I visited a supplier of ready-made axis packages, which sells to builders of labelling and cartoning machines. It needs a brushless servo motor with resolver feedback and a terminal box, 3,000 a year.

**Performance:** 2 Nm continuous, 5.9 Nm when accelerating, 5,300 rpm. Their drive gives 200 V three-phase, 3.5 A continuous and 10.5 A peak. It feeds a one-cycle resolver with 7 V at 5 kHz and has a thermistor trip input. Labels must not show ripple, so cogging stays under 0.05 Nm. The axes are horizontal and need no brake.

**Mounting, fixed by existing machines:** a 100 mm square flange with a 95 j6 pilot, 3 mm high, and four 9 mm holes on a 115 mm circle. Guards screw into eight M6 threads on an 85 mm circle in the pilot's face. The shaft end is 19 j6 with a 6 mm keyway, and its tip stands 40 mm from the mounting face.

**Loads:** a belt pulls 400 N at the middle of the shaft end, and 150 N pushes towards the motor. Bearings should last 20,000 hours at full speed.

**Room:** motors stand side by side at 120 mm centres. The motor with its own connectors may reach 210 mm behind the mounting face and 100 mm above the shaft's axis. Mass is at most 5 kg, as one fitter lifts it into place.

**Surroundings:** 40 °C, paper dust and splashing water, so IP64. Insulation is class F.

**Connections:** fitters wire a screened power cable, 8 mm across, on site. The feedback cable has a round MIL-DTL-26482 size 14 plug.

**Cost:** 230 euros at the works. Above that they stay with their present source.

We are a medium-sized motor works with winding, machining, assembly and a paint line. Our suppliers cover sheet metal, plastics, rubber, forgings, castings of every sort, powder metal, profiles, stampings, springs and gears.

The designer's answer:

**What drive and belt leave open**

Top speed is 5,300 × 2π / 60 = 555 rad/s, so 2 Nm is 1.11 kW. The drive's current fixes the torque constant at 2 / 3.5 = 0.57 Nm/A. The back-EMF between lines at full speed is then 1,110 / (√3 × 3.5) = 183 V. The 200 V supply leaves little above that, so the magnets' flux must hardly change with temperature.

The belt's 400 N acts 41 mm ahead of the front bearing's middle, and the bearings stand 88.5 mm apart. The front one carries 400 × 129.5 / 88.5 = 585 N, the rear one 185 N.

**Magnets that fit the length**

Ferrite is cheapest, but at about 0.4 T against 1.05 T it would stretch the 40 mm stack to about 105 mm. The motor would then reach some 253 mm behind its face, where 210 is allowed. Neodymium is short enough but loses about 11% of its flux over 100 K. A winding that gives 2 Nm hot would then make about 206 V cold. Samarium-cobalt loses about 3%, so I pay for it.

Twelve loaf-shaped magnets, 19.8 mm wide, sit in two rows on a six-pole rotor. With 18 slots, cogging repeats every 20 degrees, so the rows stand 10 degrees apart and cancel it. A skewed stack would do much the same, but would twist every slot that a coil must enter. The magnets' width deals with the next harmonic.

Two sintered cores carry the magnets in pockets. They are one part, used both ways round on one key, and at 6,000 a year pressing beats milling six pockets in each. At full speed a 10.8 g magnet pulls outward with about 68 N. That puts roughly 11 MPa into the 0.3 mm glass band, which bears several hundred. The band clears the stator by 0.4 mm.

**A stack that gives its heat to the body**

Eighty laminations of 0.5 mm hold nine coils of 53 turns, three in series for each phase. At 1.14 ohm a phase the copper loss is 3 × 3.5² × 1.14 = 42 W cold, and about 60 W at 130 °C; at speed the iron's loss comes on top. The stack is shrunk into a finned body so that this heat has a metal path out.

An iron body would be too heavy. The section is about 29 cm² over 81 mm, which is 0.63 kg in aluminium and 1.7 kg in iron, and would take the motor to about 5.6 kg. A die-cast body needs a costly tool and still has to be bored. A 6063 extrusion is bored too, but before that it needs only a cheap die and a saw, so the cost aim decides for it. Its fins run lengthwise, and its corners are scooped to leave 10 mm round each mounting bolt's axis.

The stack is 0.1 mm larger than its 80 mm seat. Aluminium outgrows steel by about 0.0009 mm per kelvin at this size, so the grip ends near 130 °C. Retaining compound and a 4 mm spring pin hold the torque beyond that. At 5.9 Nm the pin presses its groove with about 7 MPa, which 6063 bears even hot.

**The belt end**

A 6004 bearing fits a 20 mm shaft, but with a 9.4 kN rating it lasts (9,400 / 585)³ million turns, or 13,000 hours. A 6204 with 12.8 kN lasts 33,000 hours, so it sits in front. Each of its rings is held between a shoulder and a circlip, and the circlips take the 150 N push.

At 80 K above room temperature an aluminium seat would open by 0.04 mm round the bearing. A steel insert, pressed 0.08 mm tight into the flange, keeps the fit and still has about 0.03 mm of grip when hot. The flange is gravity die cast in A356, as it is thick and must be sound round that press fit. Its M6 holes lie outside the cored pocket, so they stay blind.

The belt bends the C45 shaft hardest at the relief under the front bearing's rear edge, 19.4 mm across: 15.5 Nm gives 22 MPa. The circlip groove sees 20 MPa and is a sharper notch, but even fourfold that is 80 MPa, against about 250 for C45 in rotating bending.

**The rear end and its resolver**

A 6202 floats in the rear housing. A wave spring pressed 1.5 mm at 76 N/mm loads it with about 115 N, so the shaft can grow without play. A greased O-ring keeps the outer ring from creeping.

A housed resolver would bring bearings and a coupling that the motor doesn't need. A frameless size 21 unit goes straight on the shaft's tail, between a spacer and a nut. Three clamps hold its stator, which can be turned for timing.

The rear housing has a bearing wall, a resolver seat, a lead opening and a box seat. Milling all that from solid would break the cost aim, so it is pressure die cast in A380. So are the box's base and lid.

**Where the terminal box goes**

On the side, the box would make the motor 140 mm wide, against 120 mm centres. On top it reaches 89.8 mm above the axis, and both cables leave rearward. The joint slopes at 22 degrees: the rear wall is tall enough for the receptacle, while the front is low, so the terminals stand clear for a screwdriver.

Stator and resolver leads come with their plugs on. The stator's pass a cast opening in the bearing wall, and both sets rise through a brass nipple with a 16 mm bore; the largest plug measures 15.4 mm across its corners. A slit rubber bush then closes round the leads. The supply's earth wire has its own screw and saddle, and a bonding lead joins the box to the rear housing. An EMC gland grips the power cable's screen.

**Keeping splashes and dust out**

Both housing joints have an O-ring on a spigot, with the screws outside it. Cover, box and receptacle sit on rubber gaskets, and the lid on foam. The shaft's seal runs at 5.5 m/s on a hardened track and is of FKM, for the heat at its lip. The track is 19.9 mm across, so the bearing passes it without scratching it.

**Building it and opening it again**

1. The wound, varnished stack drops into the heated body.
2. The rotor goes into the front bearing and flange, and is guided into the stator against the magnets' pull. Eight M4 screws close that joint.
3. The rear housing follows, then the resolver, which is timed and clamped.
4. The box is mounted, the plugs are passed up and connected, and cover and lid are closed.

The resolver can be reached by taking off the rear cover. For a new front bearing, the resolver's rotor comes off first, and then the flange leaves with the rotor.

**Check against the brief**

- **Torque and speed:** to be tested. Back-EMF and the hot winding's resistance take about 193 V of the 200, before inductance; that, and the torque lost to iron and seal, must still be worked out. At 10.5 A they pass 200 V, so peak torque is not available at top speed. This stays open until the buyer says up to which speed he needs it; more takes a higher voltage.
- **Cogging:** to be tested. I estimate 0.02 Nm, but only with magnets ground to 0.05 mm in width.
- **Flange, threads and shaft end:** met, with 100 mm square, pilot 95 x 3, four 9 mm holes on 115, eight M6 on 85 and the tip at 40. The shaft's seat is 37 mm long, as its shoulder is flush with the pilot; a 40 mm hub stands proud and can be clamped by the end screw.
- **Loads and bearing life:** met by calculation, with 33,000 hours in front and about 39,000 behind, against 20,000. Behind, 185 N and the spring's 115 N count as 330 N on a 7.65 kN bearing. The life of the grease is to be tested.
- **Room:** met, with 188.5 of 210 mm behind the face, 89.8 of 100 mm above the axis and 102 of 120 mm across the rivets.
- **Mass:** 4.5 kg by estimate, to be weighed.
- **IP64:** to be tested.
- **Class F:** not met. Wire, phase paper and wraps are chosen for it, and a 145 °C thermistor in each phase trips the drive. But the slot liners and wedges, which part the coils from the earthed stack, are of PET, which is class B and good for only 130 °C. Before release they must be changed to aramid, like the phase paper, which costs more. The temperature rise is to be tested at 40 °C. The shrink fit lets go before the class limit, which is why the pin is there.
- **Drive and cable connections:** met for the specified resolver, the thermistors and the 8 mm cable, as the gland takes 7 to 10 mm. The receptacle is size 14 with 12 pins; whether the buyer's plug has the same insert must be asked.
- **Cost:** not costed; quotes must be summed against the 230 euros. The extruded body, die-cast rear parts and single core design serve it; the magnets work against it.

design.py (build123d, millimetres) builds the pieces and their assembly, and ends with product, the parts list, where each made piece names the folder of its shop programs. Its other words: bodies: what moves as one, the first standing still; joins: how the copies of a body hold; joints: a tree, each at 0 in the pose drawn; flexible: thin and springy; cables: drawn only; order: each copy with the way it comes from, and how far; show: about six seconds of the product at work; stands: false if it is held, hung or bolted down; mounted: what a wall, door or bench holds; in_place: wound, tied or threaded where it sits; yearly: how many are made in a year; spec: the ratings, loads, sizes and flows of such a product; drives: what moves each axis; tools: tool points with their payload. Part 1 of 3:

FILE: design.py
"""Brushless servo motor: 100 mm frame, 2 Nm, 5300 rpm, resolver feedback, terminal box.

Round pieces have the motor's axis as their Z, pointing rearward, and Y up.
A station is a distance behind the mounting face.
"""

from functools import cache
from math import cos, degrees, radians, sin, sqrt, tan

from build123d import *


# Frame
FRAME = 100
AXIS_HEIGHT = FRAME / 2
ARM_HALF = 30  # the body is a cross, scooped at the corners for the mounting bolts
SCOOP_R = 12
ARM_EDGE_R = 1
LEAD_IN, EDGE_BREAK = 0.5, 0.3

# Threads: pitch, tap drill, clearance hole
THREADS = {3: (0.5, 2.5, 3.4), 4: (0.7, 3.3, 4.5), 6: (1, 5, 6.6), 16: (1.5, 14.5, 16.5), 20: (1.5, 18.5, 20.5)}
DRILL_POINT = 140

# Front flange; pilot and bolt circle to IEC 60072 FF115
FLANGE_T = 16
FLANGE_CORNER_R = 8
FLANGE_DRAFT = 1.5
FLANGE_STOCK, FLANGE_FILLET = 1, 1.5
PILOT_D, PILOT_H = 95, 3
MOUNT_CIRCLE, MOUNT_HOLE_D, MOUNT_MOUTH_D = 115, 9, 9.8
FACE_HOLE_CIRCLE, FACE_HOLES = 85, 8
FACE_THREAD_DEPTH, FACE_DRILL_DEPTH = 10, 13
FLANGE_SCREW_CIRCLE = 104
FLANGE_SCREW_ANGLES = [quarter + side for quarter in range(0, 360, 90) for side in (30, 60)]
COUNTERBORE_D = 7.3
COUNTERBORE_DEPTH = 10
RECESS_D = 42
HUB_D, HUB_END = 60, 32.5
POCKET_FLOOR, FLANGE_RIBS, FLANGE_RIB_T = 10, 8, 4

# Spigots, their O-rings and dowels
REGISTER_D, REGISTER_DEPTH = 84, 7
SPIGOT_D, SPIGOT_BORE, SPIGOT_H = REGISTER_D - 0.06, 77, REGISTER_DEPTH - 0.5  # the rear spigot ends 2 behind the stack
ORING_CORD, ORING_GROOVE_W = 1.5, 2.1
SPIGOT_GROOVE_D, SPIGOT_GROOVE_AT = 81.7, 2.6
SPIGOT_ORING_BORE = 81.5
DOWEL_D, DOWEL_L, DOWEL_PROUD = 3, 8, 3
DOWEL_DRILL_D, DOWEL_DRILL_DEPTH, DOWEL_SLIP_D, DOWEL_SLIP_DEPTH = 2.8, 6, 3.3, 4
FRONT_DOWEL, REAR_DOWEL = (22.5, -40), (26, -45)

# Front bearing 6204, its steel insert, circlips and lip seal
FRONT_BEARING = (20, 47, 14, 28.6)  # bore, outside, width, inner ring's outside
FRONT_BEARING_AT = 14
FRONT_BORE_D = FRONT_BEARING[1] + 0.01  # H6, bored after the insert is pressed in: the outer ring slips in
INSERT_AT, INSERT_SEAT_D, INSERT_LIP_D = 12.5, 54, 41
INSERT_D = INSERT_SEAT_D + 0.08
INSERT_KNURL = (9, 15)  # from, to: it holds when the hub is hot; drawn plain
BORE_CLIP_T, BORE_GROOVE_D, BORE_GROOVE_W, BORE_CLIP_EDGE_D = 1.75, 49.5, 1.85, 41.5  # DIN 472
SHAFT_CLIP_T, SHAFT_GROOVE_D, SHAFT_GROOVE_W, SHAFT_CLIP_EDGE_D = 1.2, 19, 1.3, 23.6  # DIN 471
SEAL_W = 6
SEAL_TRACK_D = FRONT_BEARING[0] - 0.1  # within the seal's h11: the bearing passes over it without touching
SEAL_TRACK = (INSERT_AT - SEAL_W - 1, INSERT_AT - 0.5)  # the shaft is induction hardened here

# Stator housing
BODY_L = 81
FINS, FIN_PITCH, FIN_T, FIN_DROP = 9, 4.5, 2, 0.5
FIN_FIELD_HALF = 22
FIN_ROOT_R, GROOVE_DEPTH = 45, 6
EXTRUDED_BORE, STATOR_SEAT_D = 78, 80
BODY_THREAD_DEPTH, BODY_DRILL_DEPTH = 12, 15
REAR_SCREWS = [(x, y) for x in (40, -40) for y in (23, -23)]

# Stator: 18 slots, 6 poles, single-layer chain winding in star
STACK_AT, LAMINATIONS, LAMINATION_T = 48.5, 80, 0.5
STACK_L = LAMINATIONS * LAMINATION_T  # built to this height within 0.5, under the welding press
STACK_END, STACK_MIDDLE = STACK_AT + STACK_L, STACK_AT + STACK_L / 2
STATOR_D, STATOR_BORE = STATOR_SEAT_D + 0.1, 46.4
SLOTS, TOOTH_W, SLOT_OPENING = 18, 4, 2.2
SLOT_PITCH = 360 / SLOTS
SLOT_SHOULDER, SLOT_BOTTOM = 24.2, 34.5
SLOT_CENTRE = (SLOT_BOTTOM + TOOTH_W / 2) / (1 + sin(radians(SLOT_PITCH / 2)))
SLOT_R = SLOT_BOTTOM - SLOT_CENTRE
STACK_NOTCHES, STACK_NOTCH_R = 3, 1.5
STACK_PIN_D, STACK_PIN_L, STACK_PIN_GRIP = 4, 12, 0.04  # a spring pin, half in the stack and half in a blind groove of the housing
STACK_PIN_R, STACK_PIN_ANGLE = 39.7, 310
LINER_T, LINER_OVERHANG = 0.25, 2
LINER_L, LINER_START = STACK_L + 2 * LINER_OVERHANG, SLOT_SHOULDER + LINER_T
WEDGE_T, WEDGE_R, WEDGE_END = 0.25, 2.3, 28.5  # a cup, whose legs lap the liner by 4
WEDGE_CENTRE = (TOOTH_W / 2 + LINER_T + WEDGE_R) / sin(radians(SLOT_PITCH / 2))
COILS, COIL_SPAN = 9, 3 * SLOT_PITCH
END_TURN_IN, END_TURN_OUT, END_TURN_LAYER = 25, 36.5, 5.4
INNER_LAYER, OUTER_LAYER = END_TURN_IN + END_TURN_LAYER / 2, END_TURN_OUT - END_TURN_LAYER / 2
END_TURN_KNEE, END_TURN_FOOT, END_TURN_H = 4.5, 6, 13
END_TURN_REACH, END_TURN_BEND_R = COIL_SPAN / 2 + 4.5, 2.2
CROSSING = (0.5, 6.5)  # degrees from a coil's middle, between which it changes its layer
PAPER_T, PAPER_W, PAPER_TAIL = 0.25, END_TURN_H - END_TURN_KNEE, 0.8  # phase paper, between each two coils
LACING_T, LACING_W, LACING_SKEW, LACING_ANGLE = 0.4, 1.5, 30, 19
WRAP_R, WRAP_T, WRAP_W = END_TURN_OUT + LACING_T, 0.25, END_TURN_H + 2  # between the end turns and the housings
THERMISTOR_D, THERMISTOR_L, THERMISTOR_ANGLE = 2.5, 5, 11
SENSED_COILS = (2, 3, 4)  # one of each phase

# Shaft: 19 j6, keyway to DIN 6885, centre hole to DIN 332
EXTENSION_D, EXTENSION_L = 19, 40
KEYWAY_W, KEYWAY_L, KEYWAY_DEPTH, KEYWAY_FROM_END = 6, 32, 3.5, 3
KEYWAY_ANGLE = 210
# The hub's shoulder is square, undercut, and flush with the pilot's face: the seat is 37 long, so the end screw clamps a hub of 40
SHOULDER_AT, UNDERCUT_W, SEAL_LEAD_IN = -PILOT_H, 1.5, (0.15, 0.5)
END_THREAD_DEPTH, END_DRILL_DEPTH = 16, 20
JOURNAL_FIT = 0.01  # k5
COLLAR_D, CORE_BORE, REAR_SHOULDER_D = 26, 24, 19.5
CORE_SEAT_D = CORE_BORE + 0.03  # p5 in a bore of H6: a light press, as the cores are sintered and keyed
KEY_W, KEY_L, KEY_SEAT_DEPTH, KEY_HUB_DEPTH, KEY_PLAY = 4, 32, 2.5, 1.8, 0.1  # the cores' key to DIN 6885
KEY_HUB_R = 0.6  # the corners of the cores' keyway, which clear the key's chamfers
RELIEF_W, RELIEF_DEPTH = 2, 0.3
TAIL_D, TAIL_PLAY, TAIL_PITCH, TAIL_END = 12, 0.03, 1, 155
TAIL_THREAD_AT, TAIL_RELIEF_D, TAIL_RELIEF_W = 146, 10.5, 2
END_CONE_D = 6.6
CENTRE_HOLE_D = 4

# Rotor
POLES, CORE_AF = 6, 37
MAGNET_D, MAGNET_W, MAGNET_PLAY, MAGNET_ROWS = 45, 19.8, 0.1, 2  # this width all but cancels the cogging at half the slot pitch
ROW_L, ROW_SKEW = STACK_L / MAGNET_ROWS, SLOT_PITCH / MAGNET_ROWS  # the rows stand half a slot apart, so that their cogging at the slot pitch cancels
CORE_D, CORE_LIP_T, CORE_LIP_H = 43.5, 1.5, 1  # ribs and a lip locate the magnets
CORE_L = CORE_LIP_T + ROW_L + MAGNET_PLAY
CORE_AT, CORE_END = STACK_MIDDLE - CORE_L, STACK_MIDDLE + CORE_L
BAND_T = 0.3

# Rear housing
REAR_AT = FLANGE_T + BODY_L
REAR_L = 67
REAR_ARM_HALF, REAR_SCOOP_R = 30.8, 11.3
REAR_DRAFT = 0.6
BOX_SEAT = 49
# Its inside
REAR_CORE_DRAFT, REAR_WALL, REAR_TOP_INSIDE = 1, 3.7, 43.5
DIE_STOCK, DIE_FILLET = 0.5, 0.8
REAR_INNER_SCOOP_R, ROOM_R, CORNER_FILL, SEAT_THREAD_DEPTH = 12, 2, 6, 8.5
FRONT_WALL_T, REAR_SCREW_SEAT, SPOTFACE_D = 4.5, 4, 7.5
SEALING_WASHER = (4.5, 7, 1)  # the housing screws lie outside the O-ring
REAR_BEARING = (15, 35, 11, 21.4)  # 6202
REAR_BEARING_AT = 104
REAR_BORE_D = REAR_BEARING[1] + 0.02  # H7: the outer ring floats
REAR_HUB_D, REAR_HUB_AT, REAR_LIP_D = 43, 6, 26
WAVE_SPRING, WAVE_FREE, WAVE_GAP = (34.4, 27.6, 0.5), 3.5, 2  # outside, bore, thickness: three waves give 76 N/mm
REAR_BORE_END = REAR_BEARING_AT - REAR_AT + REAR_BEARING[2] + WAVE_GAP
CREEP_GROOVE_D, CREEP_ORING_BORE = 37.6, 34.5  # squeezed by 13% and greased, the ring drags less than half of the spring's force
CREEP_GROOVE_AT = REAR_BEARING_AT - REAR_AT + REAR_BEARING[2] / 2
CONE_AT, CONE_WALL = 9, 3.5  # the bearing wall turns inward well behind the end turns
CRESCENT_R, CRESCENT_W, CRESCENT_ARC, CRESCENT_END = 38, 14, 50, 24  # a cast opening, which the plugs pass
LEAD_RUN_R = 35  # where the leads lie in it

# Size 21 frameless resolver and its clamps
RESOLVER_AT, RESOLVER_L = 122, 25
RESOLVER_D, RESOLVER_RIM, RESOLVER_BODY_D = 52.4, 12, 47
RESOLVER_ROTOR_D, RESOLVER_GAP, RESOLVER_ROTOR_L = 32, 0.3, 24
RESOLVER_SEAT = RESOLVER_AT - REAR_AT
RESOLVER_SEAT_D, RESOLVER_RING_D = RESOLVER_D + 0.06, 59
RESOLVER_RING_TOP = RESOLVER_SEAT + RESOLVER_RIM
SPACER_D, SPACER_BORE = 19, TAIL_D
SPACER_AT = REAR_BEARING_AT + REAR_BEARING[2]
SPACER_L = RESOLVER_AT + RESOLVER_L - RESOLVER_ROTOR_L - SPACER_AT
CLAMP_CIRCLE_R, CLAMP_ANGLES, BOND_ANGLE = 30.2, (30, 150, 270), 180
CLAMP_D, CLAMP_T, CLAMP_NOSE, CLAMP_HEEL, CLAMP_BOSS_D, BOND_BOSS_D = 10, 2.5, 6, 3.9, 8.5, 7
# Only a clamp's heel rests on the housing, so its nose finds the rim at any tolerance
HEEL_LAND_R, CLAMP_RELIEF_AT = 32.4, RESOLVER_RING_TOP - 0.5
M3_THREAD_DEPTH, M3_DRILL_DEPTH = 8.5, 10.5

# Rear cover, and the gaskets of 50 Shore A under cover and box, which are squeezed by a fifth
COVER_T = 3
GASKET_T, GASKET_GAP = 1, 0.8
COVER_RIB_AT, COVER_RIB_R = (45, 14), 3.5
COVER_SCREWS = [(i * x, j * y) for x, y in ((26, 45), COVER_RIB_AT) for i in (1, -1) for j in (1, -1)]

# Label
LABEL, LABEL_T, LABEL_UP = (64, 37), 0.2, 5
PLATE, PLATE_T, PLATE_UP = (62, 35), 0.5, -5
PLATE_MIDDLE = 34.5
RIVET_PITCH, RIVET_D, RIVET_L = (55.5, 29), 2, 3
SPARE_HOLE_UP = 19
RIVET_HOLE_DEPTH = 2.6

# Terminal box: X across, Y rearward, Z up from the middle of its underside
BOX_W, BOX_L, BOX_H = 60, 70, 40
BOX_AT = REAR_AT + BOX_L / 2
BOX_CORNER_R, LID_EDGE_R, BOX_DRAFT = 2.5, 1.5, 1
JOINT_H, JOINT_SLOPE = 20.3, 22
LID_TOP, LID_TOP_SHIFT = (61, 69), -1
RIM_W, RIM_L, RIM_T, RIM_EDGE_R = 65, 74.5, 1.6, 0.8
EAR_X, EAR_D, EAR_BLEND_R, LID_EAR_T, LID_EAR_TAPER = 35.5, 13, 1, 4.5, 25
BASE_EAR_D, BASE_EAR_UNDERSIDE = 10, 14.5
# The lid's ears close on those of the base, and squeeze its foam gasket by a third
FOAM_T, LID_GAP, LID_GASKET_W, EAR_PAD_X = 2, 1.3, 64, 32.4
# A land under the base rests on the housing, inside the gasket
LAND, LAND_Y, LAND_PLAY, BOX_GASKET_BAND = (51.6, 58.6), -1.4, 0.5, 3.2
# Its inside
BOX_WALL, BOX_REAR_WALL, BOX_FLOOR, BOX_CORE_DRAFT = 2.5, 6, 3.5, 2
BOX_SCREWS = [(x, y) for x in (21.5, -21.5) for y in (-25, 20)]
NIPPLE_AT, NIPPLE_D, NIPPLE_L, NIPPLE_AF, NIPPLE_HEAD = (-10, 4), 20, 10, 24, 3
NIPPLE_BORE, NIPPLE_EASE, NIPPLE_RELIEF_D, NIPPLE_RELIEF_W = 16, 0.5, 18, 3  # the plugs pass its bore
BOSS_D, FOOT_W, FOOT_T = 6, 7, 4.5
BLOCK_AT, BLOCK_SCREW_PITCH, BLOCK_BOSS_H, POLE_PITCH = (11, -13), 22, 12, 5.08  # its entries face the gland, level with it and 33 away
BLOCK_BODY = (16, 16, 12)
PHASE_PLUG, PHASE_PLUG_Y, PLUG_DEPTH, PLUG_PLAY = (14, 6.5, 10), -3.5, 6, 0.1
SOCKET_AT, SOCKET_SCREW_PITCH, SOCKET_BOSS_H, SOCKET_BODY = (0, -27), 28, 7, (22, 8, 10)  # for the signal leads
RESOLVER_PLUG, RESOLVER_PLUG_X, SENSOR_PLUG, SENSOR_PLUG_X = (12, 5, 9), -4, (7, 5, 9), 6.5
BARB_H, BARB_W, BARB_FROM, BARB_TO = 0.5, 4, 1, 3.5
# The saddle's legs hug a square pad, which keeps the saddle from turning and the wire from slipping out; the bonding lug has its own screw
SADDLE_T, SADDLE_SPAN, SADDLE_W, SADDLE_LEG, SADDLE_BEND_R = 1, 11, 8, 4.5, 1
EARTH_AT, EARTH_PAD, EARTH_PAD_R, EARTH_BOSS_H = (18.5, 5), (SADDLE_SPAN - 0.6, SADDLE_W + 1), 0.8, 8.5
LUG_AT, LUG_BOSS_D = (5.5, 18), 8
LUG_T, LUG_REACH, LUG_H, WASHER_T = 0.8, 6.5, 8, 0.5
PHASE_LEAD_D, PAIR_D, SENSOR_LEAD_D = 1.8, 1.6, 0.8  # PTFE leads: 0.75 mm2, a screened pair, 0.14 mm2
# The rubber bush in the nipple, and the angles at which the leads are laid into it
BUSH_D, BUSH_L, BUSH_COLLAR_D, BUSH_COLLAR_T = NIPPLE_BORE + 0.8, 7, 19, 1.5
WAY_R, WAY_LIP = 5.7, 0.4  # a lip in the collar hugs each lead
WAY_SLIT = 0.3  # the squeeze shortens the bush's rim by 2.5, which shuts all eight slits
PHASE_WAYS, EARTH_WAY, PAIR_WAYS, SENSOR_WAY = (0, 315, 270), 45, (180, 135, 90), 225

# Rear wall of the box: gland, and MIL-DTL-26482 size 14 receptacle on its spacer
PORT_X, GLAND_X, PORT_H = 15, 16.5, 17
PORT_FACE, PORT_FACE_TOP = BOX_L / 2 - 0.7, 32
PORT_BORE = 23
PORT_RIB_W, PORT_RIB_DEPTH, PORT_THREAD_DEPTH, PORT_DRILL_DEPTH = 5, 8.4, 6, 6.8  # ribs keep the screws' holes blind
RECEPTACLE_FLANGE, RECEPTACLE_T, RECEPTACLE_HOLES = 28.6, 1.6, 23
RECEPTACLE_SHELL_D, RECEPTACLE_SHELL_L = 22.2, 11.3
RECEPTACLE_TAIL_D, RECEPTACLE_TAIL_L = 22.2, 18  # MS3470: over its 7/8-20 accessory thread
PORT_SPACER, PORT_SPACER_T = 29, 8
PORT_GASKET_T, PORT_GASKET_GAP = 0.8, 0.65
GLAND_D, GLAND_AF, GLAND_BORE = 16, 17, 9
GLAND_THREAD_L, GLAND_HEX_H, GLAND_NECK, GLAND_NECK_D, GLAND_DOME, GLAND_H = 6, 3.5, 5, 15, 12, 14

BOTTOM = (Align.CENTER, Align.CENTER, Align.MIN)
TOP = (Align.CENTER, Align.CENTER, Align.MAX)
JOINT = Plane((0, 0, JOINT_H), x_dir=(1, 0, 0), z_dir=(0, -sin(radians(JOINT_SLOPE)), cos(radians(JOINT_SLOPE))))
JOINT_STRETCH = 1 / cos(radians(JOINT_SLOPE))
PORT_WALL = Plane((0, PORT_FACE, PORT_H), x_dir=(-1, 0, 0), z_dir=(0, 1, 0))


# Outlines and tools that several pieces share

def slope(angle):
    return tan(radians(angle))


def polar(radius, angle):
    return radius * cos(radians(angle)), radius * sin(radians(angle))


def turned_by(corners, angle):
    c, s = polar(1, angle)
    return [(x * c - y * s, x * s + y * c, r) for x, y, r in corners]


def four_times(corners):
    return [corner for angle in range(0, 360, 90) for corner in turned_by(corners, angle)]


def rectangle_corners(length, width, r):
    return [(x * length / 2, y * width / 2, r) for x, y in ((1, -1), (1, 1), (-1, 1), (-1, -1))]


def outline(corners, plane=Plane.XY):
    """A face through corners (x, y, radius), given counterclockwise."""
    with BuildSketch(plane) as face:
        with BuildLine():
            FilletPolyline(*[c[:2] for c in corners], radius=[c[2] for c in corners], close=True)
        make_face()
    return face.sketch


def section(*points):
    """Half the section of a round piece, through points (radius, z)."""
    with BuildSketch(Plane.XZ) as half:
        Polygon(*points, align=None)
    return half.sketch


def cast_section(*corners):
    """The same through corners (radius, z, fillet)."""
    return outline(corners, Plane.XZ)


def ring_section(bore, outside, z0, z1):
    return section((bore / 2, z0), (outside / 2, z0), (outside / 2, z1), (bore / 2, z1))


def drilled(d, depth, point=DRILL_POINT):
    """What a drill takes out below z = 0."""
    with BuildPart() as hole:
        revolve(section((0, 0), (0, -depth - d / 2 / slope(point / 2)), (d / 2, -depth), (d / 2, 0)), Axis.Z)
    return hole.part


def tapped(d, thread_depth, drill_depth):
    """What tap drill and tap take out below z = 0."""
    with BuildPart() as hole:
        add(drilled(THREADS[d][1], drill_depth))
        Cylinder(d / 2, thread_depth, align=TOP)
    return hole.part


def circles_at(builder, z, radius):
    return [e for e in builder.edges().filter_by(GeomType.CIRCLE) if abs(e.radius - radius) + abs(e.arc_center.Z - z) < 1e-4]


def from_front(points, z):
    return [Location((x, y, z), (180, 0, 0)) for x, y in points]


def from_rear(points, z):
    return [Location((x, y, z)) for x, y in points]


FLANGE_SCREWS = [polar(FLANGE_SCREW_CIRCLE / 2, angle) for angle in FLANGE_SCREW_ANGLES]
FACE_HOLE_POINTS = [polar(FACE_HOLE_CIRCLE / 2, 360 / FACE_HOLES * k) for k in range(FACE_HOLES)]
MOUNT_POINTS = [polar(MOUNT_CIRCLE / 2, 45 + 90 * k) for k in range(4)]
CLAMP_POINTS = [polar(CLAMP_CIRCLE_R, angle) for angle in CLAMP_ANGLES]
BOND_POINT = polar(CLAMP_CIRCLE_R, BOND_ANGLE)
BLOCK_SCREWS = [(BLOCK_AT[0] + side * BLOCK_SCREW_PITCH / 2, BLOCK_AT[1]) for side in (1, -1)]
SOCKET_SCREWS = [(SOCKET_AT[0] + side * SOCKET_SCREW_PITCH / 2, SOCKET_AT[1]) for side in (1, -1)]
RECEPTACLE_SCREWS = [c[:2] for c in rectangle_corners(RECEPTACLE_HOLES, RECEPTACLE_HOLES, 0)]
RIVET_POINTS = [c[:2] for c in rectangle_corners(*RIVET_PITCH, 0)]


def spigot_points(face, way):
    """The spigot from the joint face to its end, with O-ring groove and lead-in; way is the direction it stands in."""
    near, far = SPIGOT_GROOVE_AT - ORING_GROOVE_W / 2, SPIGOT_GROOVE_AT + ORING_GROOVE_W / 2
    r, root = SPIGOT_D / 2, SPIGOT_GROOVE_D / 2
    steps = [(r, 0), (r, near), (root, near), (root, far), (r, far), (r, SPIGOT_H - LEAD_IN), (r - LEAD_IN, SPIGOT_H)]
    return [(radius, face + way * z) for radius, z in steps]


# Front flange

@cache
def flange_casting():
    """Gravity die casting, parted at its back face, with stock on all that is turned."""
    s, back = FLANGE_STOCK, FLANGE_T + FLANGE_STOCK
    grown = s * slope(FLANGE_DRAFT)
    spigot_end, hub_end, front = FLANGE_T + SPIGOT_H + s, HUB_END + s, -PILOT_H - s
    with BuildPart() as casting:
        with BuildSketch(Plane.XY.offset(back)):
            RectangleRounded(FRAME + 2 * grown, FRAME + 2 * grown, FLANGE_CORNER_R)
        extrude(amount=-(back + s), taper=FLANGE_DRAFT)
        revolve(section((0, front), (PILOT_D / 2 + s, front), (PILOT_D / 2 + s + 0.2, -s), (0, -s)), Axis.Z)
        revolve(section((0, back), (SPIGOT_D / 2 + s + 0.3, back), (SPIGOT_D / 2 + s, spigot_end), (0, spigot_end)), Axis.Z)
        fillet(circles_at(casting, back, SPIGOT_D / 2 + s + 0.3), FLANGE_FILLET)
        # Ribbed pocket between hub and spigot
        with BuildSketch(Plane.XY.offset(spigot_end)) as pockets:
            Circle(SPIGOT_BORE / 2)
            Circle(HUB_D / 2 + s + 0.6, mode=Mode.SUBTRACT)
            with PolarLocations(SPIGOT_BORE / 2, FLANGE_RIBS):
                Rectangle(SPIGOT_BORE / 2, FLANGE_RIB_T, mode=Mode.SUBTRACT)
            fillet(pockets.vertices(), 3)
        cores = extrude(amount=POCKET_FLOOR - spigot_end, taper=3, mode=Mode.PRIVATE)
        add(fillet_floor(cores, 2), mode=Mode.SUBTRACT)
        revolve(section((0, spigot_end), (HUB_D / 2 + s + 0.5, spigot_end), (HUB_D / 2 + s, hub_end), (0, hub_end)), Axis.Z)
        revolve(cast_section((0, front, 0), (RECESS_D / 2 - s, front, 0), (RECESS_D / 2 - s - 0.7, INSERT_AT + s, 0),
                             (INSERT_SEAT_D / 2 - s - 0.8, INSERT_AT + s, FLANGE_FILLET), (INSERT_SEAT_D / 2 - s, hub_end, 0), (0, hub_end, 0)),
                Axis.Z, mode=Mode.SUBTRACT)
    return casting.part


def fillet_floor(cores, radius):
    """The cores of pockets, rounded at their lowest edges."""
    return [core.fillet(radius, core.edges().group_by(Axis.Z)[0]) for core in cores.solids()]


def make_front_flange():
    out, c = FRAME, LEAD_IN
    with BuildPart() as flange:
        add(flange_casting())
        # Mounting face and pilot
        revolve(section((0, -10), (out, -10), (out, 0), (PILOT_D / 2, 0), (PILOT_D / 2, c - PILOT_H),
                        (PILOT_D / 2 - c, -PILOT_H), (0, -PILOT_H)), Axis.Z, mode=Mode.SUBTRACT)
        # Back face, spigot and hub
        spigot_end = FLANGE_T + SPIGOT_H
        revolve(section((out, FLANGE_T), (out, 50), (0, 50), (0, HUB_END), (HUB_D / 2, HUB_END), (HUB_D / 2, spigot_end),
                        *spigot_points(FLANGE_T, 1)[::-1]), Axis.Z, mode=Mode.SUBTRACT)
        # Recess for the lip seal, and seat of the insert
        revolve(section((0, -PILOT_H), (RECESS_D / 2 + c, -PILOT_H), (RECESS_D / 2, c - PILOT_H), (RECESS_D / 2, INSERT_AT),
                        (INSERT_SEAT_D / 2, INSERT_AT), (INSERT_SEAT_D / 2, HUB_END - c), (INSERT_SEAT_D / 2 + c, HUB_END), (0, HUB_END)),
                Axis.Z, mode=Mode.SUBTRACT)
        with Locations(*from_front(MOUNT_POINTS, 0)):
            CounterSinkHole(MOUNT_HOLE_D / 2, MOUNT_MOUTH_D / 2, counter_sink_angle=90)
        with Locations(*from_front(FLANGE_SCREWS, 0)):
            CounterBoreHole(THREADS[4][2] / 2, COUNTERBORE_D / 2, COUNTERBORE_DEPTH)
        with Locations(*from_front(FACE_HOLE_POINTS, -PILOT_H)):
            add(tapped(6, FACE_THREAD_DEPTH, FACE_DRILL_DEPTH), mode=Mode.SUBTRACT)
        with Locations(*from_rear([FRONT_DOWEL], FLANGE_T)):
            add(drilled(DOWEL_SLIP_D, DOWEL_SLIP_DEPTH, 118), mode=Mode.SUBTRACT)
    return flange.part


def make_bearing_insert():
    # Steel seat of the front bearing
    length, c = HUB_END - INSERT_AT, LEAD_IN
    lip, bore, out = INSERT_LIP_D / 2, FRONT_BORE_D / 2, INSERT_D / 2
    seat = FRONT_BEARING_AT - INSERT_AT
    groove = seat + FRONT_BEARING[2]
    with BuildPart() as insert:
        revolve(section((lip, 0), (out - c, 0), (out, 2 * c), (out, length), (bore + c, length), (bore, length - c), (bore, seat), (lip, seat)), Axis.Z)
        revolve(ring_section(2 * lip, BORE_GROOVE_D, groove, groove + BORE_GROOVE_W), Axis.Z, mode=Mode.SUBTRACT)
    return insert.part


# Stator housing

def finned_corners():
    """The extruded section: nine fins between two solid bands on each face."""
    top, tip = FRAME / 2, FRAME / 2 - FIN_DROP
    flanks = [(k - (FINS - 1) / 2) * FIN_PITCH + side * FIN_T / 2 for k in range(FINS) for side in (-1, 1)]
    walls = [-FIN_FIELD_HALF, *flanks, FIN_FIELD_HALF]
    corners = [(top, -ARM_HALF, ARM_EDGE_R)]
    for low, high in zip(walls[::2], walls[1::2]):
        root = max(top - GROOVE_DEPTH, sqrt(FIN_ROOT_R**2 - ((low + high) / 2) ** 2))
        mouth = [(top, y, 0.5) if abs(y) == FIN_FIELD_HALF else (tip, y, 0.7) for y in (low, high)]
        corners += [mouth[0], (root, low, 1), (root, high, 1), mouth[1]]
    return four_times(corners + [(top, ARM_HALF, ARM_EDGE_R), (ARM_HALF, ARM_HALF, SCOOP_R)])


STACK_PIN_POINT = polar(STACK_PIN_R, STACK_PIN_ANGLE)


def make_stator_housing():
    register, seat, shoulder, c = REGISTER_D / 2, STATOR_SEAT_D / 2, STACK_AT - FLANGE_T, LEAD_IN
    with BuildPart() as housing:
        extrude(outline(finned_corners()), BODY_L)
        Hole(EXTRUDED_BORE / 2)
        # Registers for both spigots, and the stator's seat with its shoulder
        revolve(section((0, 0), (register + c, 0), (register, 2 * c), (register, REGISTER_DEPTH), (0, REGISTER_DEPTH)), Axis.Z, mode=Mode.SUBTRACT)
        step = BODY_L - REGISTER_DEPTH
        revolve(section((0, shoulder), (seat, shoulder), (seat, step - c), (seat + c, step), (register, step),
                        (register, BODY_L - 2 * c), (register + c, BODY_L), (0, BODY_L)), Axis.Z, mode=Mode.SUBTRACT)
        # Blind groove of the stack's pin
        with Locations((*STACK_PIN_POINT, shoulder + STACK_L - STACK_PIN_L)):
            Cylinder(STACK_PIN_D / 2, BODY_L, align=BOTTOM, mode=Mode.SUBTRACT)
        with Locations(*from_front(FLANGE_SCREWS, 0), *from_rear(REAR_SCREWS, BODY_L)):
            add(tapped(4, BODY_THREAD_DEPTH, BODY_DRILL_DEPTH), mode=Mode.SUBTRACT)
        with Locations(*from_front([FRONT_DOWEL], 0), *from_rear([REAR_DOWEL], BODY_L)):
            Cylinder(DOWEL_D / 2, DOWEL_L - DOWEL_PROUD, align=TOP, mode=Mode.SUBTRACT)
            add(drilled(DOWEL_DRILL_D, DOWEL_DRILL_DEPTH), mode=Mode.SUBTRACT)
    return housing.part


# Stator

def slot_half(u, inset=0):
    """Half a slot's width at u from the axis, between parallel teeth."""
    return u * slope(SLOT_PITCH / 2) - (TOOTH_W / 2 + inset) / cos(radians(SLOT_PITCH / 2))


def slot_outline(start, inset=0):
    """A pear-shaped slot from start outward, drawn in by inset."""
    x, y = polar(SLOT_R - inset, 90 + SLOT_PITCH / 2)
    x += SLOT_CENTRE
    with BuildSketch() as slot:
        with BuildLine():
            Polyline((x, y), (start, slot_half(start, inset)), (start, -slot_half(start, inset)), (x, -y))
            ThreePointArc((x, -y), (SLOT_BOTTOM - inset, 0), (x, y))
        make_face()
    return slot.sketch


NOTCH_POINTS = [polar(STATOR_D / 2, SLOT_PITCH / 2 + 360 / STACK_NOTCHES * k) for k in range(STACK_NOTCHES)]


def make_stator_lamination():
    with BuildPart() as lamination:
        with BuildSketch():
            Circle(STATOR_D / 2)
            Circle(STATOR_BORE / 2, mode=Mode.SUBTRACT)
            with PolarLocations(0, SLOTS):
                add(slot_outline(SLOT_SHOULDER), mode=Mode.SUBTRACT)
                Rectangle(SLOT_CENTRE, SLOT_OPENING, align=(Align.MIN, Align.CENTER), mode=Mode.SUBTRACT)
            # Notches behind three teeth clock the laminations and take the stack's weld seams
            with Locations(*NOTCH_POINTS):
                Circle(STACK_NOTCH_R, mode=Mode.SUBTRACT)
            with Locations(STACK_PIN_POINT):
                Circle(STACK_PIN_D / 2, mode=Mode.SUBTRACT)
        extrude(amount=LAMINATION_T)
    return lamination.part


def make_slot_liner():
    with BuildPart() as liner:
        with BuildSketch():
            add(slot_outline(LINER_START))
            add(slot_outline(SLOT_SHOULDER, LINER_T), mode=Mode.SUBTRACT)
        extrude(amount=LINER_L)
    return liner.part


def wedge_outline(inset=0):
    """What the wedge holds, drawn in by inset: its round back lies on the tooth tips, and its legs inside the liner."""
    x, y = polar(WEDGE_R - inset, 90 + SLOT_PITCH / 2)
    x, half = x + WEDGE_CENTRE, slot_half(WEDGE_END, LINER_T + inset)
    with BuildSketch() as cup:
        with BuildLine():
            Polyline((x, -y), (WEDGE_END, -half), (WEDGE_END, half), (x, y))
            ThreePointArc((x, y), (WEDGE_CENTRE - WEDGE_R + inset, 0), (x, -y))
        make_face()
    return cup.sketch


def make_slot_wedge():
    with BuildPart() as wedge:
        with BuildSketch():
            add(wedge_outline())
            add(wedge_outline(WEDGE_T), mode=Mode.SUBTRACT)
        extrude(amount=LINER_L)
    return wedge.part


def end_turn_plan():
    """Seen along the axis: the coil passes outside one neighbour, crosses over and passes inside the other."""
    end, (near, far) = END_TURN_REACH, CROSSING
    outer = (END_TURN_OUT - END_TURN_LAYER, END_TURN_OUT)
    inner = (END_TURN_IN, END_TURN_IN + END_TURN_LAYER)
    with BuildSketch() as plan:
        with BuildLine():
            for radius, a, b in ((outer[1], -end, -near), (inner[1], far, end), (inner[0], end, near), (outer[0], -far, -end)):
                ThreePointArc(polar(radius, a), polar(radius, (a + b) / 2), polar(radius, b))
            Line(polar(outer[1], -near), polar(inner[1], far))
            Line(polar(inner[1], end), polar(inner[0], end))
            Line(polar(inner[0], near), polar(outer[0], -far))
            Line(polar(outer[0], -end), polar(outer[1], -end))
        make_face()
        fillet(plan.vertices(), END_TURN_BEND_R)
    return plan.sketch


def make_coil():
    """53 turns of 0.75 mm wire, about the middle of the stack."""
    # The strands are one body, with a bed where they part round a thermistor
    core_end = STACK_L / 2
    bar_end, knee_at, foot = core_end + LINER_OVERHANG + 0.2, core_end + END_TURN_KNEE, core_end + END_TURN_FOOT
    side = [(u, slot_half(u, LINER_T), r) for u, r in ((SLOT_SHOULDER + WEDGE_T, 0.8), (SLOT_BOTTOM - LINER_T - 0.4, SLOT_R - LINER_T - 0.3))]
    bar = [(x, -y, r) for x, y, r in side] + side[::-1]
    with BuildSketch() as in_slot:
        add(outline(bar))
        Rectangle(WEDGE_END, 2 * SLOT_R, align=(Align.MIN, Align.CENTER), mode=Mode.SUBTRACT)
        add(wedge_outline(WEDGE_T))
    with BuildPart() as coil:
        with BuildSketch(Plane.XY.offset(foot)):
            add(end_turn_plan())
        extrude(amount=END_TURN_H - END_TURN_FOOT)
        fillet(coil.edges().group_by(Axis.Z)[-1], 1.8)
        for angle, middle in ((-COIL_SPAN / 2, OUTER_LAYER), (COIL_SPAN / 2, INNER_LAYER)):
            knee = [(middle + x, y - angle / 16, r) for x, y, r in rectangle_corners(END_TURN_LAYER - 0.7, 7, 1.4)]
            knee = outline(turned_by(knee[-1:] + knee[:-1], angle), Plane.XY.offset(knee_at))
            extrude(knee, foot - knee_at)
            loft([outline(turned_by(bar, angle), Plane.XY.offset(bar_end)), knee], ruled=True)
            extrude(Rot(0, 0, angle) * in_slot.sketch, bar_end, dir=(0, 0, 1))
        mirror(about=Plane.XY)
        with Locations((*polar(INNER_LAYER, THERMISTOR_ANGLE), core_end + END_TURN_H)):
            Hole(THERMISTOR_D / 2, THERMISTOR_L)
    return coil.part


def make_phase_paper():
    """Lies on one coil's inner layer, and follows both crossings, so that it parts that coil from the next all along."""
    near, far = CROSSING
    inner, pitch = END_TURN_IN + END_TURN_LAYER, 360 / COILS
    first = Line(polar(inner, far), polar(END_TURN_OUT, -near))
    second = Line(polar(END_TURN_OUT - END_TURN_LAYER, pitch - far), polar(END_TURN_IN, pitch + near))
    with BuildPart() as paper:
        with BuildSketch():
            with BuildLine() as path:
                bend = ThreePointArc(first @ 0, polar(inner, pitch / 2), polar(inner, pitch - far))
                Line(first @ PAPER_TAIL, bend @ 0)
                Line(bend @ 1, bend @ 1 + (second @ PAPER_TAIL - second @ 0))
                fillet(path.vertices().sort_by_distance(bend @ 0.5)[:2], END_TURN_BEND_R)
                offset(amount=PAPER_T, side=Side.RIGHT)
            make_face()
        extrude(amount=PAPER_W / 2, both=True)
    return paper.part


def make_lacing():
    """One slanting loop of tape round two end turns and the paper between them."""
    middle, span = (END_TURN_IN + END_TURN_OUT) / 2, END_TURN_OUT - END_TURN_IN
    with BuildPart() as loop:
        with BuildSketch(Plane.XZ):
            with Locations((middle, 0)):
                RectangleRounded(span + 2 * LACING_T, PAPER_W + 2 * LACING_T, LACING_T)
                Rectangle(span, PAPER_W, mode=Mode.SUBTRACT)
        revolve(axis=Axis.Z)
        with Locations(polar(middle, LACING_ANGLE)):
            Box(2 * span, LACING_W, 2 * PAPER_W, rotation=(0, 0, LACING_ANGLE + LACING_SKEW), mode=Mode.INTERSECT)
    return loop.part


def make_end_turn_wrap():
    with BuildPart() as wrap:
        revolve(ring_section(2 * WRAP_R, 2 * (WRAP_R + WRAP_T), 0, WRAP_W), Axis.Z)
    return wrap.part


def make_thermistor():
    with BuildPart() as bead:
        Cylinder(THERMISTOR_D / 2, THERMISTOR_L, align=TOP)
        fillet(bead.edges().group_by(Axis.Z)[0], 0.8)
    return bead.part


# Shaft

def shaft_points():
    """The shaft's outline (radius, station) from its front end to its rear end, without grooves."""
    c, front, rear = LEAD_IN, (FRONT_BEARING[0] + JOURNAL_FIT) / 2, (REAR_BEARING[0] + JOURNAL_FIT) / 2
    end, collar, seat, shoulder, tail = EXTENSION_D / 2, COLLAR_D / 2, CORE_SEAT_D / 2, REAR_SHOULDER_D / 2, (TAIL_D - TAIL_PLAY) / 2
    collar_at, tail_at, track = FRONT_BEARING_AT + FRONT_BEARING[2], SPACER_AT - 0.5, SEAL_TRACK_D / 2
    return [(end - 0.8, -EXTENSION_L), (end, 0.8 - EXTENSION_L), (end, SHOULDER_AT), (track - SEAL_LEAD_IN[0], SHOULDER_AT),
            (track, SHOULDER_AT + SEAL_LEAD_IN[1]), (track, FRONT_BEARING_AT - SHAFT_GROOVE_W), (front, FRONT_BEARING_AT), (front, collar_at),
            (collar, collar_at), (collar, CORE_AT), (seat, CORE_AT), (seat, CORE_END - 1), (seat - c, CORE_END), (shoulder, CORE_END),
            (shoulder, REAR_BEARING_AT), (rear, REAR_BEARING_AT), (rear, tail_at - c), (rear - c, tail_at), (tail, tail_at),
            (tail, TAIL_END - 0.8), (tail - 0.8, TAIL_END)]


# Grooves in the shaft: root diameter, from, to
SHAFT_GROOVES = {
    "undercut": (EXTENSION_D - 2 * RELIEF_DEPTH, SHOULDER_AT - UNDERCUT_W, SHOULDER_AT),
    "circlip": (SHAFT_GROOVE_D, FRONT_BEARING_AT - SHAFT_GROOVE_W, FRONT_BEARING_AT),
    "front relief": (FRONT_BEARING[0] - 2 * RELIEF_DEPTH, FRONT_BEARING_AT + FRONT_BEARING[2] - RELIEF_W, FRONT_BEARING_AT + FRONT_BEARING[2]),
    "core relief": (CORE_BORE - 2 * RELIEF_DEPTH, CORE_AT, CORE_AT + RELIEF_W),
    "rear relief": (REAR_BEARING[0] - 2 * RELIEF_DEPTH, REAR_BEARING_AT, REAR_BEARING_AT + RELIEF_W),
    "thread relief": (TAIL_RELIEF_D, TAIL_THREAD_AT - TAIL_RELIEF_W, TAIL_THREAD_AT),
}
KEYWAY_MIDDLE = KEYWAY_FROM_END + KEYWAY_L / 2 - EXTENSION_L
KEY_FLOOR = CORE_BORE / 2 - KEY_SEAT_DEPTH
# Keyways: radius of the floor, middle, length, width
SHAFT_KEYWAYS = {
    "output keyway": (EXTENSION_D / 2 - KEYWAY_DEPTH, KEYWAY_MIDDLE, KEYWAY_L, KEYWAY_W),
    "core keyway": (KEY_FLOOR, STACK_MIDDLE, KEY_L, KEY_W),
}


def make_shaft():
    with BuildPart() as shaft:
        revolve(section((0, TAIL_END), (0, -EXTENSION_L), *shaft_points()), Axis.Z)
        for root, start, end in SHAFT_GROOVES.values():
            revolve(ring_section(root, 2 * COLLAR_D, start, end), Axis.Z, mode=Mode.SUBTRACT)
        with Locations(*from_front([(0, 0)], -EXTENSION_L)):
            add(tapped(6, END_THREAD_DEPTH, END_DRILL_DEPTH), mode=Mode.SUBTRACT)
            Cone(0, END_CONE_D / 2, END_CONE_D / 2 / slope(30), align=TOP, mode=Mode.SUBTRACT)
        with Locations((0, 0, TAIL_END)):
            Cone(0, CENTRE_HOLE_D / 2, CENTRE_HOLE_D / 2 / slope(30), align=TOP, mode=Mode.SUBTRACT)
        for floor, middle, length, width in SHAFT_KEYWAYS.values():
            with BuildSketch(Plane.YZ.offset(floor)):
                with Locations((0, middle)):
                    SlotOverall(length, width, rotation=90)
            extrude(amount=width, mode=Mode.SUBTRACT)
    return shaft.part


# Rotor

POCKET_ANGLES = [360 / POLES * k - ROW_SKEW / 2 for k in range(POLES)]


def core_blank():
    """The core without its hole: a pocket for each magnet, which ends at a lip."""
    with BuildPart() as blank:
        Cylinder(CORE_D / 2, CORE_L, align=BOTTOM)
        for start, floor in ((0, CORE_AF / 2 + CORE_LIP_H), (CORE_LIP_T, CORE_AF / 2)):
            with BuildSketch(Plane.XY.offset(start)):
                with Locations(*[Rot(0, 0, angle) * Pos(0, floor) for angle in POCKET_ANGLES]):
                    Rectangle(MAGNET_W + MAGNET_PLAY, CORE_D, align=(Align.CENTER, Align.MIN))
            extrude(amount=CORE_L, mode=Mode.SUBTRACT)
    return blank.part


def core_hole(bore):
    with BuildSketch() as hole:
        Circle(bore / 2)
        Rectangle(CORE_BORE / 2 + KEY_HUB_DEPTH, KEY_W + KEY_PLAY, align=(Align.MIN, Align.CENTER))
        fillet(hole.vertices().group_by(Axis.X)[-1], KEY_HUB_R)
    return hole.sketch


def make_rotor_core():
    """Its pockets stand half the skew off its keyway: the second core is turned over, and the key clocks both."""
    bore, c = CORE_BORE / 2, EDGE_BREAK
    with BuildPart() as core:
        add(core_blank())
        extrude(core_hole(CORE_BORE), CORE_L, mode=Mode.SUBTRACT)
        revolve(section((0, 0), (bore + c, 0), (bore, c), (bore, CORE_L - c), (bore + c, CORE_L), (0, CORE_L)), Axis.Z, mode=Mode.SUBTRACT)
    return core.part


def make_core_key():
    with BuildPart() as key:
        with BuildSketch(Plane.YZ):
            SlotOverall(KEY_L, KEY_W, rotation=90)
        extrude(amount=KEY_W)
        chamfer(key.edges().group_by(Axis.X)[-1], EDGE_BREAK)
    return key.part


def make_magnet():
    """A loaf in one pocket of the core: north and south poles alternate."""
    with BuildPart() as magnet:
        with BuildSketch():
            Circle(MAGNET_D / 2)
            with Locations((0, CORE_AF / 2)):
                Rectangle(MAGNET_W, MAGNET_D, align=(Align.CENTER, Align.MIN), mode=Mode.INTERSECT)
        extrude(amount=ROW_L)
    return magnet.part


def make_rotor_band():
    # Epoxy fills the gaps between the magnets under the tape
    with BuildPart() as band:
        revolve(ring_section(MAGNET_D, MAGNET_D + 2 * BAND_T, 0, 2 * (CORE_L - CORE_LIP_T)), Axis.Z)
    return band.part


def make_resolver_spacer():
    bore, out, c = SPACER_BORE / 2, SPACER_D / 2, EDGE_BREAK
    with BuildPart() as spacer:
        revolve(section((bore + c, 0), (out - c, 0), (out, c), (out, SPACER_L - c), (out - c, SPACER_L), (bore + c, SPACER_L),
                        (bore, SPACER_L - c), (bore, c)), Axis.Z)
    return spacer.part


# Rear housing

def cross_corners(inset=0, top=FRAME):
    """The rear housing's outline at its joint face, drawn in by inset; top cuts its upper arm lower."""
    reach, half = FRAME / 2 - inset, REAR_ARM_HALF - inset
    corners = four_times([(reach, -half, ARM_EDGE_R), (reach, half, ARM_EDGE_R), (half, half, REAR_SCOOP_R + inset)])
    return [(x, min(y, top), r) for x, y, r in corners]


def rear_room_corners():
    """The mouth of the rear housing: filled corners in two arms, and ribs in the other two, take the cover's screws."""
    reach, half = FRAME / 2 - REAR_INSET - REAR_WALL, REAR_ARM_HALF - REAR_INSET - REAR_WALL
    tip, middle = COVER_RIB_AT[0] - COVER_RIB_R * sqrt(2), COVER_RIB_AT[1]
    ribs = [corner for y in (-middle, middle) for corner in ((reach, y - reach + tip, ROOM_R), (tip, y, COVER_RIB_R), (reach, y + reach - tip, ROOM_R))]

    def two_arms(end):
        side = [(half, half, REAR_INNER_SCOOP_R), (half, reach - CORNER_FILL, ROOM_R), (half + reach - CORNER_FILL - end, end, ROOM_R)]
        return [(reach, -half, ROOM_R), *ribs, (reach, half, ROOM_R), *side, *[(-x, y, r) for x, y, r in side[::-1]]]

    return two_arms(REAR_TOP_INSIDE) + turned_by(two_arms(reach), 180)


REAR_INSET = REAR_L * slope(REAR_DRAFT)
SIDE_FACE_AT = FRAME / 2 - PLATE_MIDDLE * slope(REAR_DRAFT)
PLATE_FACE = Plane((SIDE_FACE_AT, PLATE_UP, PLATE_MIDDLE), x_dir=(sin(radians(REAR_DRAFT)), 0, -cos(radians(REAR_DRAFT))),
                   z_dir=(cos(radians(REAR_DRAFT)), 0, sin(radians(REAR_DRAFT))))
LABEL_FACE = Plane((-SIDE_FACE_AT, LABEL_UP, PLATE_MIDDLE), x_dir=(sin(radians(REAR_DRAFT)), 0, cos(radians(REAR_DRAFT))),
                   z_dir=(-cos(radians(REAR_DRAFT)), 0, sin(radians(REAR_DRAFT))))
SPARE_HOLES = [(side * RIVET_PITCH[0] / 2, SPARE_HOLE_UP - PLATE_UP) for side in (1, -1)]
BOX_SEAT_FACE = Plane((0, BOX_SEAT, BOX_AT - REAR_AT), x_dir=(1, 0, 0), z_dir=(0, 1, 0))


def bearing_wall_front():
    """Front side of the conical wall that carries rear bearing and resolver, as cast: (radius, z, fillet) from the spigot inward."""
    s, hub, bore, floor = DIE_STOCK, REAR_HUB_D / 2, REAR_BEARING[1] / 2, REAR_BORE_END - DIE_STOCK
    return [(SPIGOT_BORE / 2 + 0.5, -SPIGOT_H - s, 0), (SPIGOT_BORE / 2, CONE_AT, 3), (hub + 5, floor, 3), (hub + 0.6, floor, 1.5), (hub, REAR_HUB_AT - s, 0),
            (bore - s + 0.1, REAR_HUB_AT - s, 0), (bore - s - 0.35, floor, DIE_FILLET), (REAR_LIP_D / 2 - s, floor, 0),
            (REAR_LIP_D / 2 - s - 0.3, RESOLVER_SEAT + s, 0)]


def crescent_core():
    """It stands in the conical wall under the terminal box, and leaves an opening for the stator's leads."""
    with BuildPart() as core:
        with BuildSketch(Plane.XY.offset(FRONT_WALL_T)):
            with BuildLine(mode=Mode.PRIVATE):
                arc = CenterArc((0, 0), CRESCENT_R, 90 - CRESCENT_ARC / 2, CRESCENT_ARC)
            SlotArc(arc, CRESCENT_W)
        extrude(amount=CRESCENT_END - FRONT_WALL_T, taper=-2)
    return core.part

@cache
def rear_housing_casting():
    """Pressure die casting, parted at its joint face."""
    s, end, ring, seat = DIE_STOCK, REAR_L + DIE_STOCK, RESOLVER_RING_D / 2, RESOLVER_D / 2
    top = RESOLVER_RING_TOP + s
    with BuildPart() as casting:
        extrude(outline(cross_corners(-s * slope(REAR_DRAFT)), Plane.XY.offset(-s)), end + s, taper=REAR_DRAFT)
        extrude(outline(rear_room_corners(), Plane.XY.offset(end)), FRONT_WALL_T - end, taper=REAR_CORE_DRAFT, mode=Mode.SUBTRACT)
        # Spigot, conical wall, resolver ring and its bosses
        revolve(section((0, -SPIGOT_H - s), (SPIGOT_D / 2 + s, -SPIGOT_H - s), (SPIGOT_D / 2 + s + 0.2, -s), (0, -s)), Axis.Z)
        fillet(circles_at(casting, -s, SPIGOT_D / 2 + s + 0.2), DIE_FILLET)
        cone = revolve(cast_section((0, FRONT_WALL_T, 0), (SPIGOT_BORE / 2 + 5, FRONT_WALL_T, 0), (SPIGOT_BORE / 2 + CONE_WALL, CONE_AT + 1.5, 3),
                                    (ring + 0.6, REAR_BORE_END + 1, 3), (ring, top, 0), (0, top, 0)), Axis.Z, mode=Mode.PRIVATE)
        add(cone - crescent_core())
        with BuildSketch(Plane.XY.offset(top)):
            with Locations(*CLAMP_POINTS):
                Circle(CLAMP_BOSS_D / 2)
            with Locations(BOND_POINT):
                Circle(BOND_BOSS_D / 2)
        extrude(amount=10 - top, taper=-1.5)
        revolve(cast_section((0, RESOLVER_SEAT + s, 0), (seat - s - 0.3, RESOLVER_SEAT + s, DIE_FILLET), (seat - s + 0.1, top, 0), (0, top, 0)),
                Axis.Z, mode=Mode.SUBTRACT)
        revolve(cast_section((0, RESOLVER_SEAT + s, 0), (0, -SPIGOT_H - s, 0), *bearing_wall_front()), Axis.Z, mode=Mode.SUBTRACT)
    return casting.part


def make_rear_housing():
    out, c, bore, seat = FRAME, LEAD_IN, REAR_BORE_D / 2, RESOLVER_SEAT_D / 2
    with BuildPart() as housing:
        add(rear_housing_casting())
        # Joint face and spigot
        revolve(section((0, -10), (out, -10), (out, 0), *spigot_points(0, -1), (0, -SPIGOT_H)), Axis.Z, mode=Mode.SUBTRACT)
        # Bearing bore with its O-ring groove, and resolver seat
        revolve(section((0, 0), (REAR_HUB_D / 2 + 1, 0), (REAR_HUB_D / 2 + 1, REAR_HUB_AT), (bore + c, REAR_HUB_AT), (bore, REAR_HUB_AT + c),
                        (bore, REAR_BORE_END), (REAR_LIP_D / 2, REAR_BORE_END), (REAR_LIP_D / 2, RESOLVER_SEAT), (seat, RESOLVER_SEAT),
                        (seat, CLAMP_RELIEF_AT - c), (seat + c, CLAMP_RELIEF_AT), (HEEL_LAND_R, CLAMP_RELIEF_AT), (HEEL_LAND_R, RESOLVER_RING_TOP),
                        (CLAMP_CIRCLE_R + 5, RESOLVER_RING_TOP), (CLAMP_CIRCLE_R + 5, REAR_L), (out, REAR_L), (out, REAR_L + 5), (0, REAR_L + 5)),
                Axis.Z, mode=Mode.SUBTRACT)
        revolve(ring_section(REAR_LIP_D, CREEP_GROOVE_D, CREEP_GROOVE_AT - ORING_GROOVE_W / 2, CREEP_GROOVE_AT + ORING_GROOVE_W / 2),
                Axis.Z, mode=Mode.SUBTRACT)
        with Locations(*from_rear(REAR_SCREWS, REAR_L)):
            CounterBoreHole(THREADS[4][2] / 2, SPOTFACE_D / 2, REAR_L - REAR_SCREW_SEAT)
        with Locations(*from_rear([BOND_POINT], CLAMP_RELIEF_AT)):
            Cylinder(SPOTFACE_D / 2, 2, align=BOTTOM, mode=Mode.SUBTRACT)
        with Locations(*from_rear(COVER_SCREWS, REAR_L), *from_rear([*CLAMP_POINTS, BOND_POINT], CLAMP_RELIEF_AT)):
            add(tapped(3, M3_THREAD_DEPTH, M3_DRILL_DEPTH), mode=Mode.SUBTRACT)
        with Locations(*from_front([REAR_DOWEL], 0)):
            add(drilled(DOWEL_SLIP_D, DOWEL_SLIP_DEPTH), mode=Mode.SUBTRACT)
        # Seat of the terminal box
        split(bisect_by=BOX_SEAT_FACE, keep=Keep.BOTTOM)
        with Locations(BOX_SEAT_FACE):
            with Locations(*[(x, -y) for x, y in BOX_SCREWS]):
                add(tapped(4, SEAT_THREAD_DEPTH, SEAT_THREAD_DEPTH + 1.5), mode=Mode.SUBTRACT)
            with Locations((-NIPPLE_AT[0], -NIPPLE_AT[1])):
                Cylinder(NIPPLE_D / 2, SEAT_THREAD_DEPTH, align=TOP, mode=Mode.SUBTRACT)
        with Locations(PLATE_FACE):
            with Locations(*RIVET_POINTS, *SPARE_HOLES):
                add(drilled(RIVET_D, RIVET_HOLE_DEPTH, 118), mode=Mode.SUBTRACT)
    return housing.part


# A strap with a round nose and a short heel: half a turn frees the resolver
CLAMP_CORNERS = [(CLAMP_HEEL, -CLAMP_D / 2, 1.5), (CLAMP_HEEL, CLAMP_D / 2, 1.5), (-CLAMP_NOSE, CLAMP_D / 2, 4.5), (-CLAMP_NOSE, -CLAMP_D / 2, 4.5)]


def make_resolver_clamp():
    with BuildPart() as clamp:
        extrude(outline(CLAMP_CORNERS), CLAMP_T)
        Hole(THREADS[3][2] / 2)
    return clamp.part


def cover_corners():
    return cross_corners(REAR_INSET, top=BOX_SEAT)


def make_rear_cover():
    with BuildPart() as cover:
        extrude(outline(cover_corners()), COVER_T)
        with Locations(*COVER_SCREWS):
            Hole(THREADS[3][2] / 2)
    return cover.part


def make_cover_gasket():
    with BuildPart() as gasket:
        extrude(outline(cover_corners()), GASKET_T)
        extrude(outline(rear_room_corners()), GASKET_T, mode=Mode.SUBTRACT)
        with Locations(*COVER_SCREWS):
            Hole(THREADS[3][2] / 2)
    return gasket.part


def make_rating_plate():
    with BuildPart() as plate:
        extrude(outline(rectangle_corners(*PLATE, 2)), PLATE_T)
        with Locations(*RIVET_POINTS):
            Hole(RIVET_D / 2 + 0.1)
    return plate.part


LABEL_CORNERS = rectangle_corners(*LABEL, 1.5)


def make_label():
    with BuildPart() as label:
        extrude(outline(LABEL_CORNERS), LABEL_T)
    return label.part


# Terminal box

RIM_CORNERS = rectangle_corners(RIM_W, RIM_L, BOX_CORNER_R + 1)


def rim(low, high):
    """The rim's upright prism, between two planes that lie low and high above the joint; its edge away from the joint is rounded."""
    with BuildPart() as prism:
        extrude(outline(RIM_CORNERS, Plane.XY.offset(-5)), BOX_H + 10)
        split(bisect_by=JOINT.offset(low), keep=Keep.TOP)
        split(bisect_by=JOINT.offset(high), keep=Keep.BOTTOM)
        flats = prism.faces().filter_by(JOINT).sort_by(Axis(JOINT.origin, JOINT.z_dir))
        fillet(flats[-1 if high > 0 else 0].edges(), RIM_EDGE_R)
    return prism.part


def ears(plane, d):
    """The outline of both ears, which runs through the box."""
    with BuildSketch(plane) as both:
        SlotCenterToCenter(2 * EAR_X, d)
    return both.sketch


def base_room():
    """The inside of the base, from its floor to above the joint."""
    length = BOX_L - BOX_WALL - BOX_REAR_WALL
    with BuildPart() as room:
        with BuildSketch(Plane.XY.offset(BOX_FLOOR)):
            with Locations((0, (BOX_WALL - BOX_REAR_WALL) / 2)):
                RectangleRounded(BOX_W - 2 * BOX_WALL - 1.5, length - 0.6, 2)
        extrude(amount=BOX_H, taper=-BOX_CORE_DRAFT)
        fillet(room.edges().group_by(Axis.Z)[0], 1)
        # Ribs behind the receptacle's screws
        with BuildSketch(Plane.XY.offset(BOX_H)):
            for x, wide in ((RECEPTACLE_HOLES / 2 - PORT_X, PORT_RIB_W), (-RECEPTACLE_HOLES / 2 - PORT_X - PORT_RIB_W / 2, 2 * PORT_RIB_W)):
                with Locations((x, PORT_FACE - PORT_RIB_DEPTH)):
                    RectangleRounded(wide, PORT_RIB_DEPTH, 1.5, align=(Align.CENTER, Align.MIN))
        extrude(amount=-BOX_H, taper=-1, mode=Mode.SUBTRACT)
    return room.part


def land_corners(more=0):
    return [(x, y + LAND_Y, r) for x, y, r in rectangle_corners(LAND[0] + 2 * more, LAND[1] + 2 * more, 1 + more / 2)]


def port_core(outside):
    """The side core of the receptacle's hole, from inside the box to that far outside it."""
    with BuildPart() as core:
        with BuildSketch(PORT_WALL.offset(-PORT_RIB_DEPTH - 1)):
            with Locations((PORT_X, 0)):
                Circle(PORT_BORE / 2 - 2 * DIE_STOCK)
        extrude(amount=PORT_RIB_DEPTH + 1 + outside, taper=-1.5)
    return core.part
